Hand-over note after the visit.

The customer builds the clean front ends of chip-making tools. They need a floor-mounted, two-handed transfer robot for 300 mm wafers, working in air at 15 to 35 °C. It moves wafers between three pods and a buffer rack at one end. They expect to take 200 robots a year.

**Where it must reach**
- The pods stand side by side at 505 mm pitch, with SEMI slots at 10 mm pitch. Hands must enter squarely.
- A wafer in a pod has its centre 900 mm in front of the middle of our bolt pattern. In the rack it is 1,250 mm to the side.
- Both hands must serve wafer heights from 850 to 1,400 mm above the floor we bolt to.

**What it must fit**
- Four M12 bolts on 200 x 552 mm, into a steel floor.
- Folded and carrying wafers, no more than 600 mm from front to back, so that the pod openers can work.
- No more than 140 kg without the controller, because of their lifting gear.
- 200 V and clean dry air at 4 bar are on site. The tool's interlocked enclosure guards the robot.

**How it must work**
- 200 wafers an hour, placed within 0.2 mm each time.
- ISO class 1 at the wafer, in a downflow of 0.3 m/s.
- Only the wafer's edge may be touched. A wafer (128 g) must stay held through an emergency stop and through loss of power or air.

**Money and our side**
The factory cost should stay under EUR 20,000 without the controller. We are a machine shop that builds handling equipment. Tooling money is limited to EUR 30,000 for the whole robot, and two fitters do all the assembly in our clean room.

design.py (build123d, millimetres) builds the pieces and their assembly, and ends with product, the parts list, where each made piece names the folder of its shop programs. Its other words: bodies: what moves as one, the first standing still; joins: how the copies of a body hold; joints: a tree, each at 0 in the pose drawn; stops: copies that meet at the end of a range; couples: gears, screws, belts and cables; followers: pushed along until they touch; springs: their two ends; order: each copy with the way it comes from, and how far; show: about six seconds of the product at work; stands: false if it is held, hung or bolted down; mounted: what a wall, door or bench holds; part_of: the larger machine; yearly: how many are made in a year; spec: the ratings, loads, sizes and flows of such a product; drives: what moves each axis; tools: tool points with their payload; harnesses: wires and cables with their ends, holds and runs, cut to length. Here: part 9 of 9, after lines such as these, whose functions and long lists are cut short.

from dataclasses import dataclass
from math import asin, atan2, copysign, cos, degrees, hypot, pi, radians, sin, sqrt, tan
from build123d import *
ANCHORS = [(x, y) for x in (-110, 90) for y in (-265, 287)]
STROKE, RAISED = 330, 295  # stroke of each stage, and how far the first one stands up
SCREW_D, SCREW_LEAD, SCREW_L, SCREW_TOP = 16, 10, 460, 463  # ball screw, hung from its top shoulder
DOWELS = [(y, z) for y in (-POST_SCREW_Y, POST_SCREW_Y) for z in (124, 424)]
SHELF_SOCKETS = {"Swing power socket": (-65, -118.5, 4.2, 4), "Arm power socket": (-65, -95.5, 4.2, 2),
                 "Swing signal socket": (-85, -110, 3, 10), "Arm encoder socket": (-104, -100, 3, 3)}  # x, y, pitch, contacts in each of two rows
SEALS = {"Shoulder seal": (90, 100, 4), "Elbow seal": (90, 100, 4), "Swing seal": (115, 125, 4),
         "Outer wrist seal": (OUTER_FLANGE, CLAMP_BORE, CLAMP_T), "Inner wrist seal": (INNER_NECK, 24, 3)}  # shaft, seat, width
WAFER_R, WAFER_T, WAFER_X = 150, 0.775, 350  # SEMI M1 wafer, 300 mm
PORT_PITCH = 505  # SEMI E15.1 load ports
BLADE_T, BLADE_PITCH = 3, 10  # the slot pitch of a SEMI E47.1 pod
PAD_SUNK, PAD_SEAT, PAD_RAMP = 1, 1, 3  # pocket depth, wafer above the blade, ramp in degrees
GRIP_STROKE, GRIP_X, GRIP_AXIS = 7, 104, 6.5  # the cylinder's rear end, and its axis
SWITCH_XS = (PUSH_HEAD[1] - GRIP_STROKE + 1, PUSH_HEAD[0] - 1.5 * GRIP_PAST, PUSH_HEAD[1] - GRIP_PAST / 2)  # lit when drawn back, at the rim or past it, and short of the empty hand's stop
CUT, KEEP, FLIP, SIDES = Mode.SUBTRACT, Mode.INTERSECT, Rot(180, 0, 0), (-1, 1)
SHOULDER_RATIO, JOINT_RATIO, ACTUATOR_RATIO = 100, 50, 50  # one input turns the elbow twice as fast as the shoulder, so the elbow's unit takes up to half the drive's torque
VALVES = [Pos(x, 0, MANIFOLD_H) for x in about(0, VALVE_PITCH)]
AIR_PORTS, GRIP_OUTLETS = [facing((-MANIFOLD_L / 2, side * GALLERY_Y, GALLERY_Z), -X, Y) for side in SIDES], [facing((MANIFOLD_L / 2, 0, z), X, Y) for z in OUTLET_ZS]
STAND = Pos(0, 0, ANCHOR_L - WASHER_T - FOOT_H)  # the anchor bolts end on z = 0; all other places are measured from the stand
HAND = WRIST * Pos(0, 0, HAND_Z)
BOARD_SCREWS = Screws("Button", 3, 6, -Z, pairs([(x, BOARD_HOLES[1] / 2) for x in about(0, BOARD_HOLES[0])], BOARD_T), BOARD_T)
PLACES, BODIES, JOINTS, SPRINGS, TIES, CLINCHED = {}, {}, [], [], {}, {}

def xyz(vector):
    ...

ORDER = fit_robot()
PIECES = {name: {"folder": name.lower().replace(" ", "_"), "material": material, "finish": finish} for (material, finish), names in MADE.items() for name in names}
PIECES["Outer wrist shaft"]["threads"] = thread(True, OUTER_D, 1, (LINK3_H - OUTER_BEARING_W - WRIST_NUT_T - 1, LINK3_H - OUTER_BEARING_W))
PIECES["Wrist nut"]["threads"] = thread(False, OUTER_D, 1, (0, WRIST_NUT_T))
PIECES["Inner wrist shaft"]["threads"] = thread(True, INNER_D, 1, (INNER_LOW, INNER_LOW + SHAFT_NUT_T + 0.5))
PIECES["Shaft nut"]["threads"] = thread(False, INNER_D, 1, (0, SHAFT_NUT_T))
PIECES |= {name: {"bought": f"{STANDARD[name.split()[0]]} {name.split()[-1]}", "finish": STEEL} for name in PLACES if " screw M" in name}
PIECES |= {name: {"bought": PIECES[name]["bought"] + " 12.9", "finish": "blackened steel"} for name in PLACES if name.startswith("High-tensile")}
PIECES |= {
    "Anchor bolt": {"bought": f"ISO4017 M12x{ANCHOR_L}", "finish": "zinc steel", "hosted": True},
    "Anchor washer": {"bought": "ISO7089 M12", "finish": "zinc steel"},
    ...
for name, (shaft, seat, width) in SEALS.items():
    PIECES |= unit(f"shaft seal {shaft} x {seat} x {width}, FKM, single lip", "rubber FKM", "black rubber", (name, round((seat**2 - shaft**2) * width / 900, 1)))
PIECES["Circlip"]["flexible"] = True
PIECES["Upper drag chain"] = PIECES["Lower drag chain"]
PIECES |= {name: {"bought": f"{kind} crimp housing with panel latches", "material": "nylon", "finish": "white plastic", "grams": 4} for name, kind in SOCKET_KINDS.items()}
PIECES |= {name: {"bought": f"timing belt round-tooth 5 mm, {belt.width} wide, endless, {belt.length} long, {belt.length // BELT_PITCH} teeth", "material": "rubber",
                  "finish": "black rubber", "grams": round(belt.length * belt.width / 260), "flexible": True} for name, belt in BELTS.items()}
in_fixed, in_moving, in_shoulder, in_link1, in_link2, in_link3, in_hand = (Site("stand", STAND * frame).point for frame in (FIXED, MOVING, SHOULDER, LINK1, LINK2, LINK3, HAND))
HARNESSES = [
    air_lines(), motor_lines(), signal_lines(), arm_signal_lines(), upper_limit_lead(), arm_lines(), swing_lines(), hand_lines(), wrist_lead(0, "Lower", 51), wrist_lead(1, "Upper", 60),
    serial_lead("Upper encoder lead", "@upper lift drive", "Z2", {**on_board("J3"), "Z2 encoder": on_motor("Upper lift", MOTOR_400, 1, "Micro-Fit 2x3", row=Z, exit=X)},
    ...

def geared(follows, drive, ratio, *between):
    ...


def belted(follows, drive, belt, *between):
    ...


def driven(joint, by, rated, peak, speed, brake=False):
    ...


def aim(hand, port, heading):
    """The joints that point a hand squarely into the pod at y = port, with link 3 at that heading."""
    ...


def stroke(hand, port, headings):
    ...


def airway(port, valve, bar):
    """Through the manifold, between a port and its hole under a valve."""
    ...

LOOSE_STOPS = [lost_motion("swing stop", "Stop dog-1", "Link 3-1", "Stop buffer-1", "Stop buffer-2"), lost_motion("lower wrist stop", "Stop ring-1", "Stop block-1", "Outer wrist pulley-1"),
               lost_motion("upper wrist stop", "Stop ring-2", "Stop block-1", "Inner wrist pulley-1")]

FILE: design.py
WAFER_SEATS = {f"Blade-{k + 1}": xyz((STAND * HAND * Pos(WAFER_X, 0, side * BLADE_PITCH / 2 + PAD_SEAT)).position) for k, side in enumerate(SIDES)}

product = {
    "name": "Wafer transfer robot with two edge-grip hands",
    "yearly": 200,
    "part_of": "equipment front end module",  # its walls and door interlock keep hands from the arm and the lifts
    "stands": False,
    "mounted": ["Stand-1", *(f"Anchor bolt-{k + 1}" for k in range(len(ANCHORS)))],
    "pieces": PIECES,
    "bodies": BODIES,
    "joins": [*([nut, sheet, "press"] for nut, sheet in CLINCHED.items()),
              *([f"Dowel-{k + 1}", "Moving far post-1" if y > 0 else "Moving near post-1", "press"] for k, (y, _) in enumerate(DOWELS)),
              *([f"Standoff-{k + 1}", "Hood frame-1", "press"] for k in range(len(BOARD_SCREWS.points))), ["Stud-1", "Hood frame-1", "press"],
              ["Stop pin-1", "Shoulder housing-1", "press"], ["Grommet-1", "Loop tray-1", "snap"],
              *([f"{seal}-1", f"{seat}-1", "press"] for seal, seat in zip(SEALS, ("Link 1", "Link 1", "Link 3", "Bearing clamp", "Lower wrist lid"))),
              *([f"Link {k} gasket-1", f"Link {k}-1", "glue"] for k in (1, 2, 3)), *([f"Stop buffer-{k}", "Link 2-1", "glue"] for k in (1, 2)),
              *([f"Slot switch-{k + 1}", f"Grip board-{k // len(SWITCH_XS) + 1}", "solder"] for k in range(len(PLACES["Slot switch"]))),
              ["Cell clip-1", "Encoder cell-1", "clamp"], *([f"{name}-1", "Plug shelf-1", "snap"] for name in SHELF_SOCKETS)],
    "joints": JOINTS,
    "stops": [
        {"joint": "lower lift", "at": STROKE - RAISED, "between": ["Nut bridge-1", "Bumper-1"]},
        {"joint": "lower lift", "at": -RAISED, "between": ["Slider-1", "Bumper-3"]},
        {"joint": "upper lift", "at": 0, "between": ["Stop wing-1", "Bumper-5"]},
        {"joint": "upper lift", "at": STROKE, "between": ["Stop wing-1", "Bumper-7"]},
        {"joint": "upper lift", "at": STROKE, "between": ["Nut wing-1", "Bumper-8"]},
        *({"joint": f"{name} grip", "at": at, "between": [f"{moving}-{k}", f"{fixed}-{k}"]} for k, name in ((1, "lower"), (2, "upper"))
          for at, moving, fixed in ((-GRIP_STROKE, "Grip rod", "Grip cylinder"), (0, "Stop screw", "Case lid"))),
        *(stop for _, stops in LOOSE_STOPS for stop in stops),
    ],
    "followers": [follower for follower, _ in LOOSE_STOPS],
    "springs": SPRINGS,
    "couples": [
        geared("lower screw", "lower lift", -360 / SCREW_LEAD, "Ball screw-1", "Ball nut-1"),
        belted("lower lift motor", "lower screw", "Lower lift belt", "Lower motor pulley-1", "Screw pulley-1"),
        geared("upper screw", "upper lift", -360 / SCREW_LEAD, "Ball screw-2", "Ball nut-2"),
        belted("upper lift motor", "upper screw", "Upper lift belt", "Upper motor pulley-1", "Screw pulley-2"),
        # Link 1 carries the circular splines of both its reducers. Seen from it, the shoulder housing turns -1/100 of the input and link 2 turns -1/50.
        geared("shoulder input", "shoulder", SHOULDER_RATIO, "Shoulder reducer input-1", "Shoulder reducer output-1"),
        belted("arm motor", "shoulder input", "Arm belt", "Arm motor pulley-1", "Shoulder pulley-1"),
        belted("elbow input", "shoulder input", "Elbow belt", "Through pulley-1", "Through pulley-2"),
        {**belted("idler", "elbow input", "Elbow belt", "Idler outer ring-1", "Through pulley-1"), "crossed": True},  # on the belt's back
        geared("elbow", "elbow input", -1 / JOINT_RATIO, "Elbow reducer-1", "Elbow reducer input-1"),
        # Link 3 carries the swing's flexspline and motor. Seen from it, link 2 turns 1/51 of the input.
        geared("swing input", "swing", -(JOINT_RATIO + 1), "Joint reducer input-1", "Joint reducer-1"),
        belted("swing motor", "swing input", "Swing belt", "Swing motor pulley-1", "Joint pulley-1"),
        belted("lower wrist actuator", "lower wrist", "Lower wrist belt", "Actuator pulley-1", "Outer wrist pulley-1"),
        belted("upper wrist actuator", "upper wrist", "Upper wrist belt", "Actuator pulley-2", "Inner wrist pulley-1"),
    ],
    "drives": [
        driven("lower lift", ("Lower lift motor-1", "Lower lift motor shaft-1"), 1350, 4000, 500, brake=True),
        driven("upper lift", ("Upper lift motor-1", "Upper lift motor shaft-1"), 715, 2100, 500, brake=True),
        # The arm motor gives 1.9 N m at the inputs. Both reducers take 1.0 unloaded, belt and seals 0.15; the rest gives 68 N m.
        driven("shoulder", ("Arm motor-1", "Arm motor shaft-1"), 67, 157, 118),
        driven("swing", ("Swing motor-1", "Swing motor shaft-1"), 18, 54, 225),
        driven("lower wrist", ("Wrist actuator-1", "Wrist actuator output-1"), 1.7, 3.8, 360),
        driven("upper wrist", ("Wrist actuator-2", "Wrist actuator output-2"), 1.7, 3.8, 360),
        driven("lower grip", ("Grip cylinder-1", "Grip rod-1"), 3, 4, 50),  # the spring pushes with 3 to 4.7 N; air at 4 bar draws back with 8.5 N against it
        driven("upper grip", ("Grip cylinder-2", "Grip rod-2"), 3, 4, 50),
        driven("fan", ("Fan-1", "Fan rotor-1"), 0.002, 0.004, 24000),
        driven("column fan", ("Column fan-1", "Column fan rotor-1"), 0.015, 0.03, 25000),
    ],
    "tools": [{"on": blade, "at": seat, "payload_kg": 0.5} for blade, seat in WAFER_SEATS.items()],
    # The controller stands apart, with the drives, their overload protection and the stop circuit; its lines end on the connector panel.
    # Power socket, by the motor lines: 200 V to the lower lift (4.4 A), upper lift (2.6 A), arm (2.6 A) and swing (0.9 A) motors, screened beyond the box, and earth;
    #   24 V to release two brakes (0.3 A each) and for the two wrist actuators, which have their drives inside (1.5 A).
    #   The earth goes to the panel, both columns, the ram, the shoulder housing, each link and each of the four motors.
    #   Box, hood, duct and slot covers are bonded by serrated washers and bare threads.
    # Signal socket, by the signal lines: 24 V, 1.1 A for the two fans and the junction board, six grip and wafer sensors, and two grip valves.
    # Encoder socket, by the signal lines: the serial lines of four encoders and of the wrist actuators, and four limit sensors.
    # Junction board: 5 V, 0.5 A for the encoders, 3.6 V from the cell for all six axes' turn counts while the supply is off, and fused 24 V for sensors and valves.
    # Air inlet, by the air lines: clean dry air at 4 bar to release the grips. Air outlet: the valves' exhaust.
    "harnesses": HARNESSES,
    "order": ORDER,
    "show": [
        {"move": {"lower lift": -200, "lower grip": -GRIP_STROKE, **aim("lower", PORT_PITCH, 60)}, "seconds": 0.8},
        *stroke("lower", PORT_PITCH, (100, 135, 170)),
        {"move": {"lower lift": -194, "lower grip": 0}, "seconds": 0.3},
        *stroke("lower", PORT_PITCH, (135, 100, 60)),
        {"move": {"lower lift": 20, "upper lift": 300, "lower wrist": 0, **aim("upper", -PORT_PITCH, 300)}, "seconds": 1.3},
        *stroke("upper", -PORT_PITCH, (260, 225, 190)),
        {"move": {"upper lift": 294, "upper grip": -GRIP_STROKE}, "seconds": 0.3},
        {"move": dict.fromkeys(("lower lift", "upper lift", "shoulder", "swing", "upper wrist", "upper grip"), 0), "seconds": 1.2},
    ],
    "spec": {"grams": 118000, "wafer": 2 * WAFER_R, "volts": 200, "watts": 1700, "range_c": [15, 35],
             "flows": [airway(port, valve, 4) for valve, outlet in zip(VALVES, GRIP_OUTLETS) for port in (*AIR_PORTS, outlet)],
             "mates": [[blade, "edge grip 300", seat, [0, 0, 1]] for blade, seat in WAFER_SEATS.items()]},
}
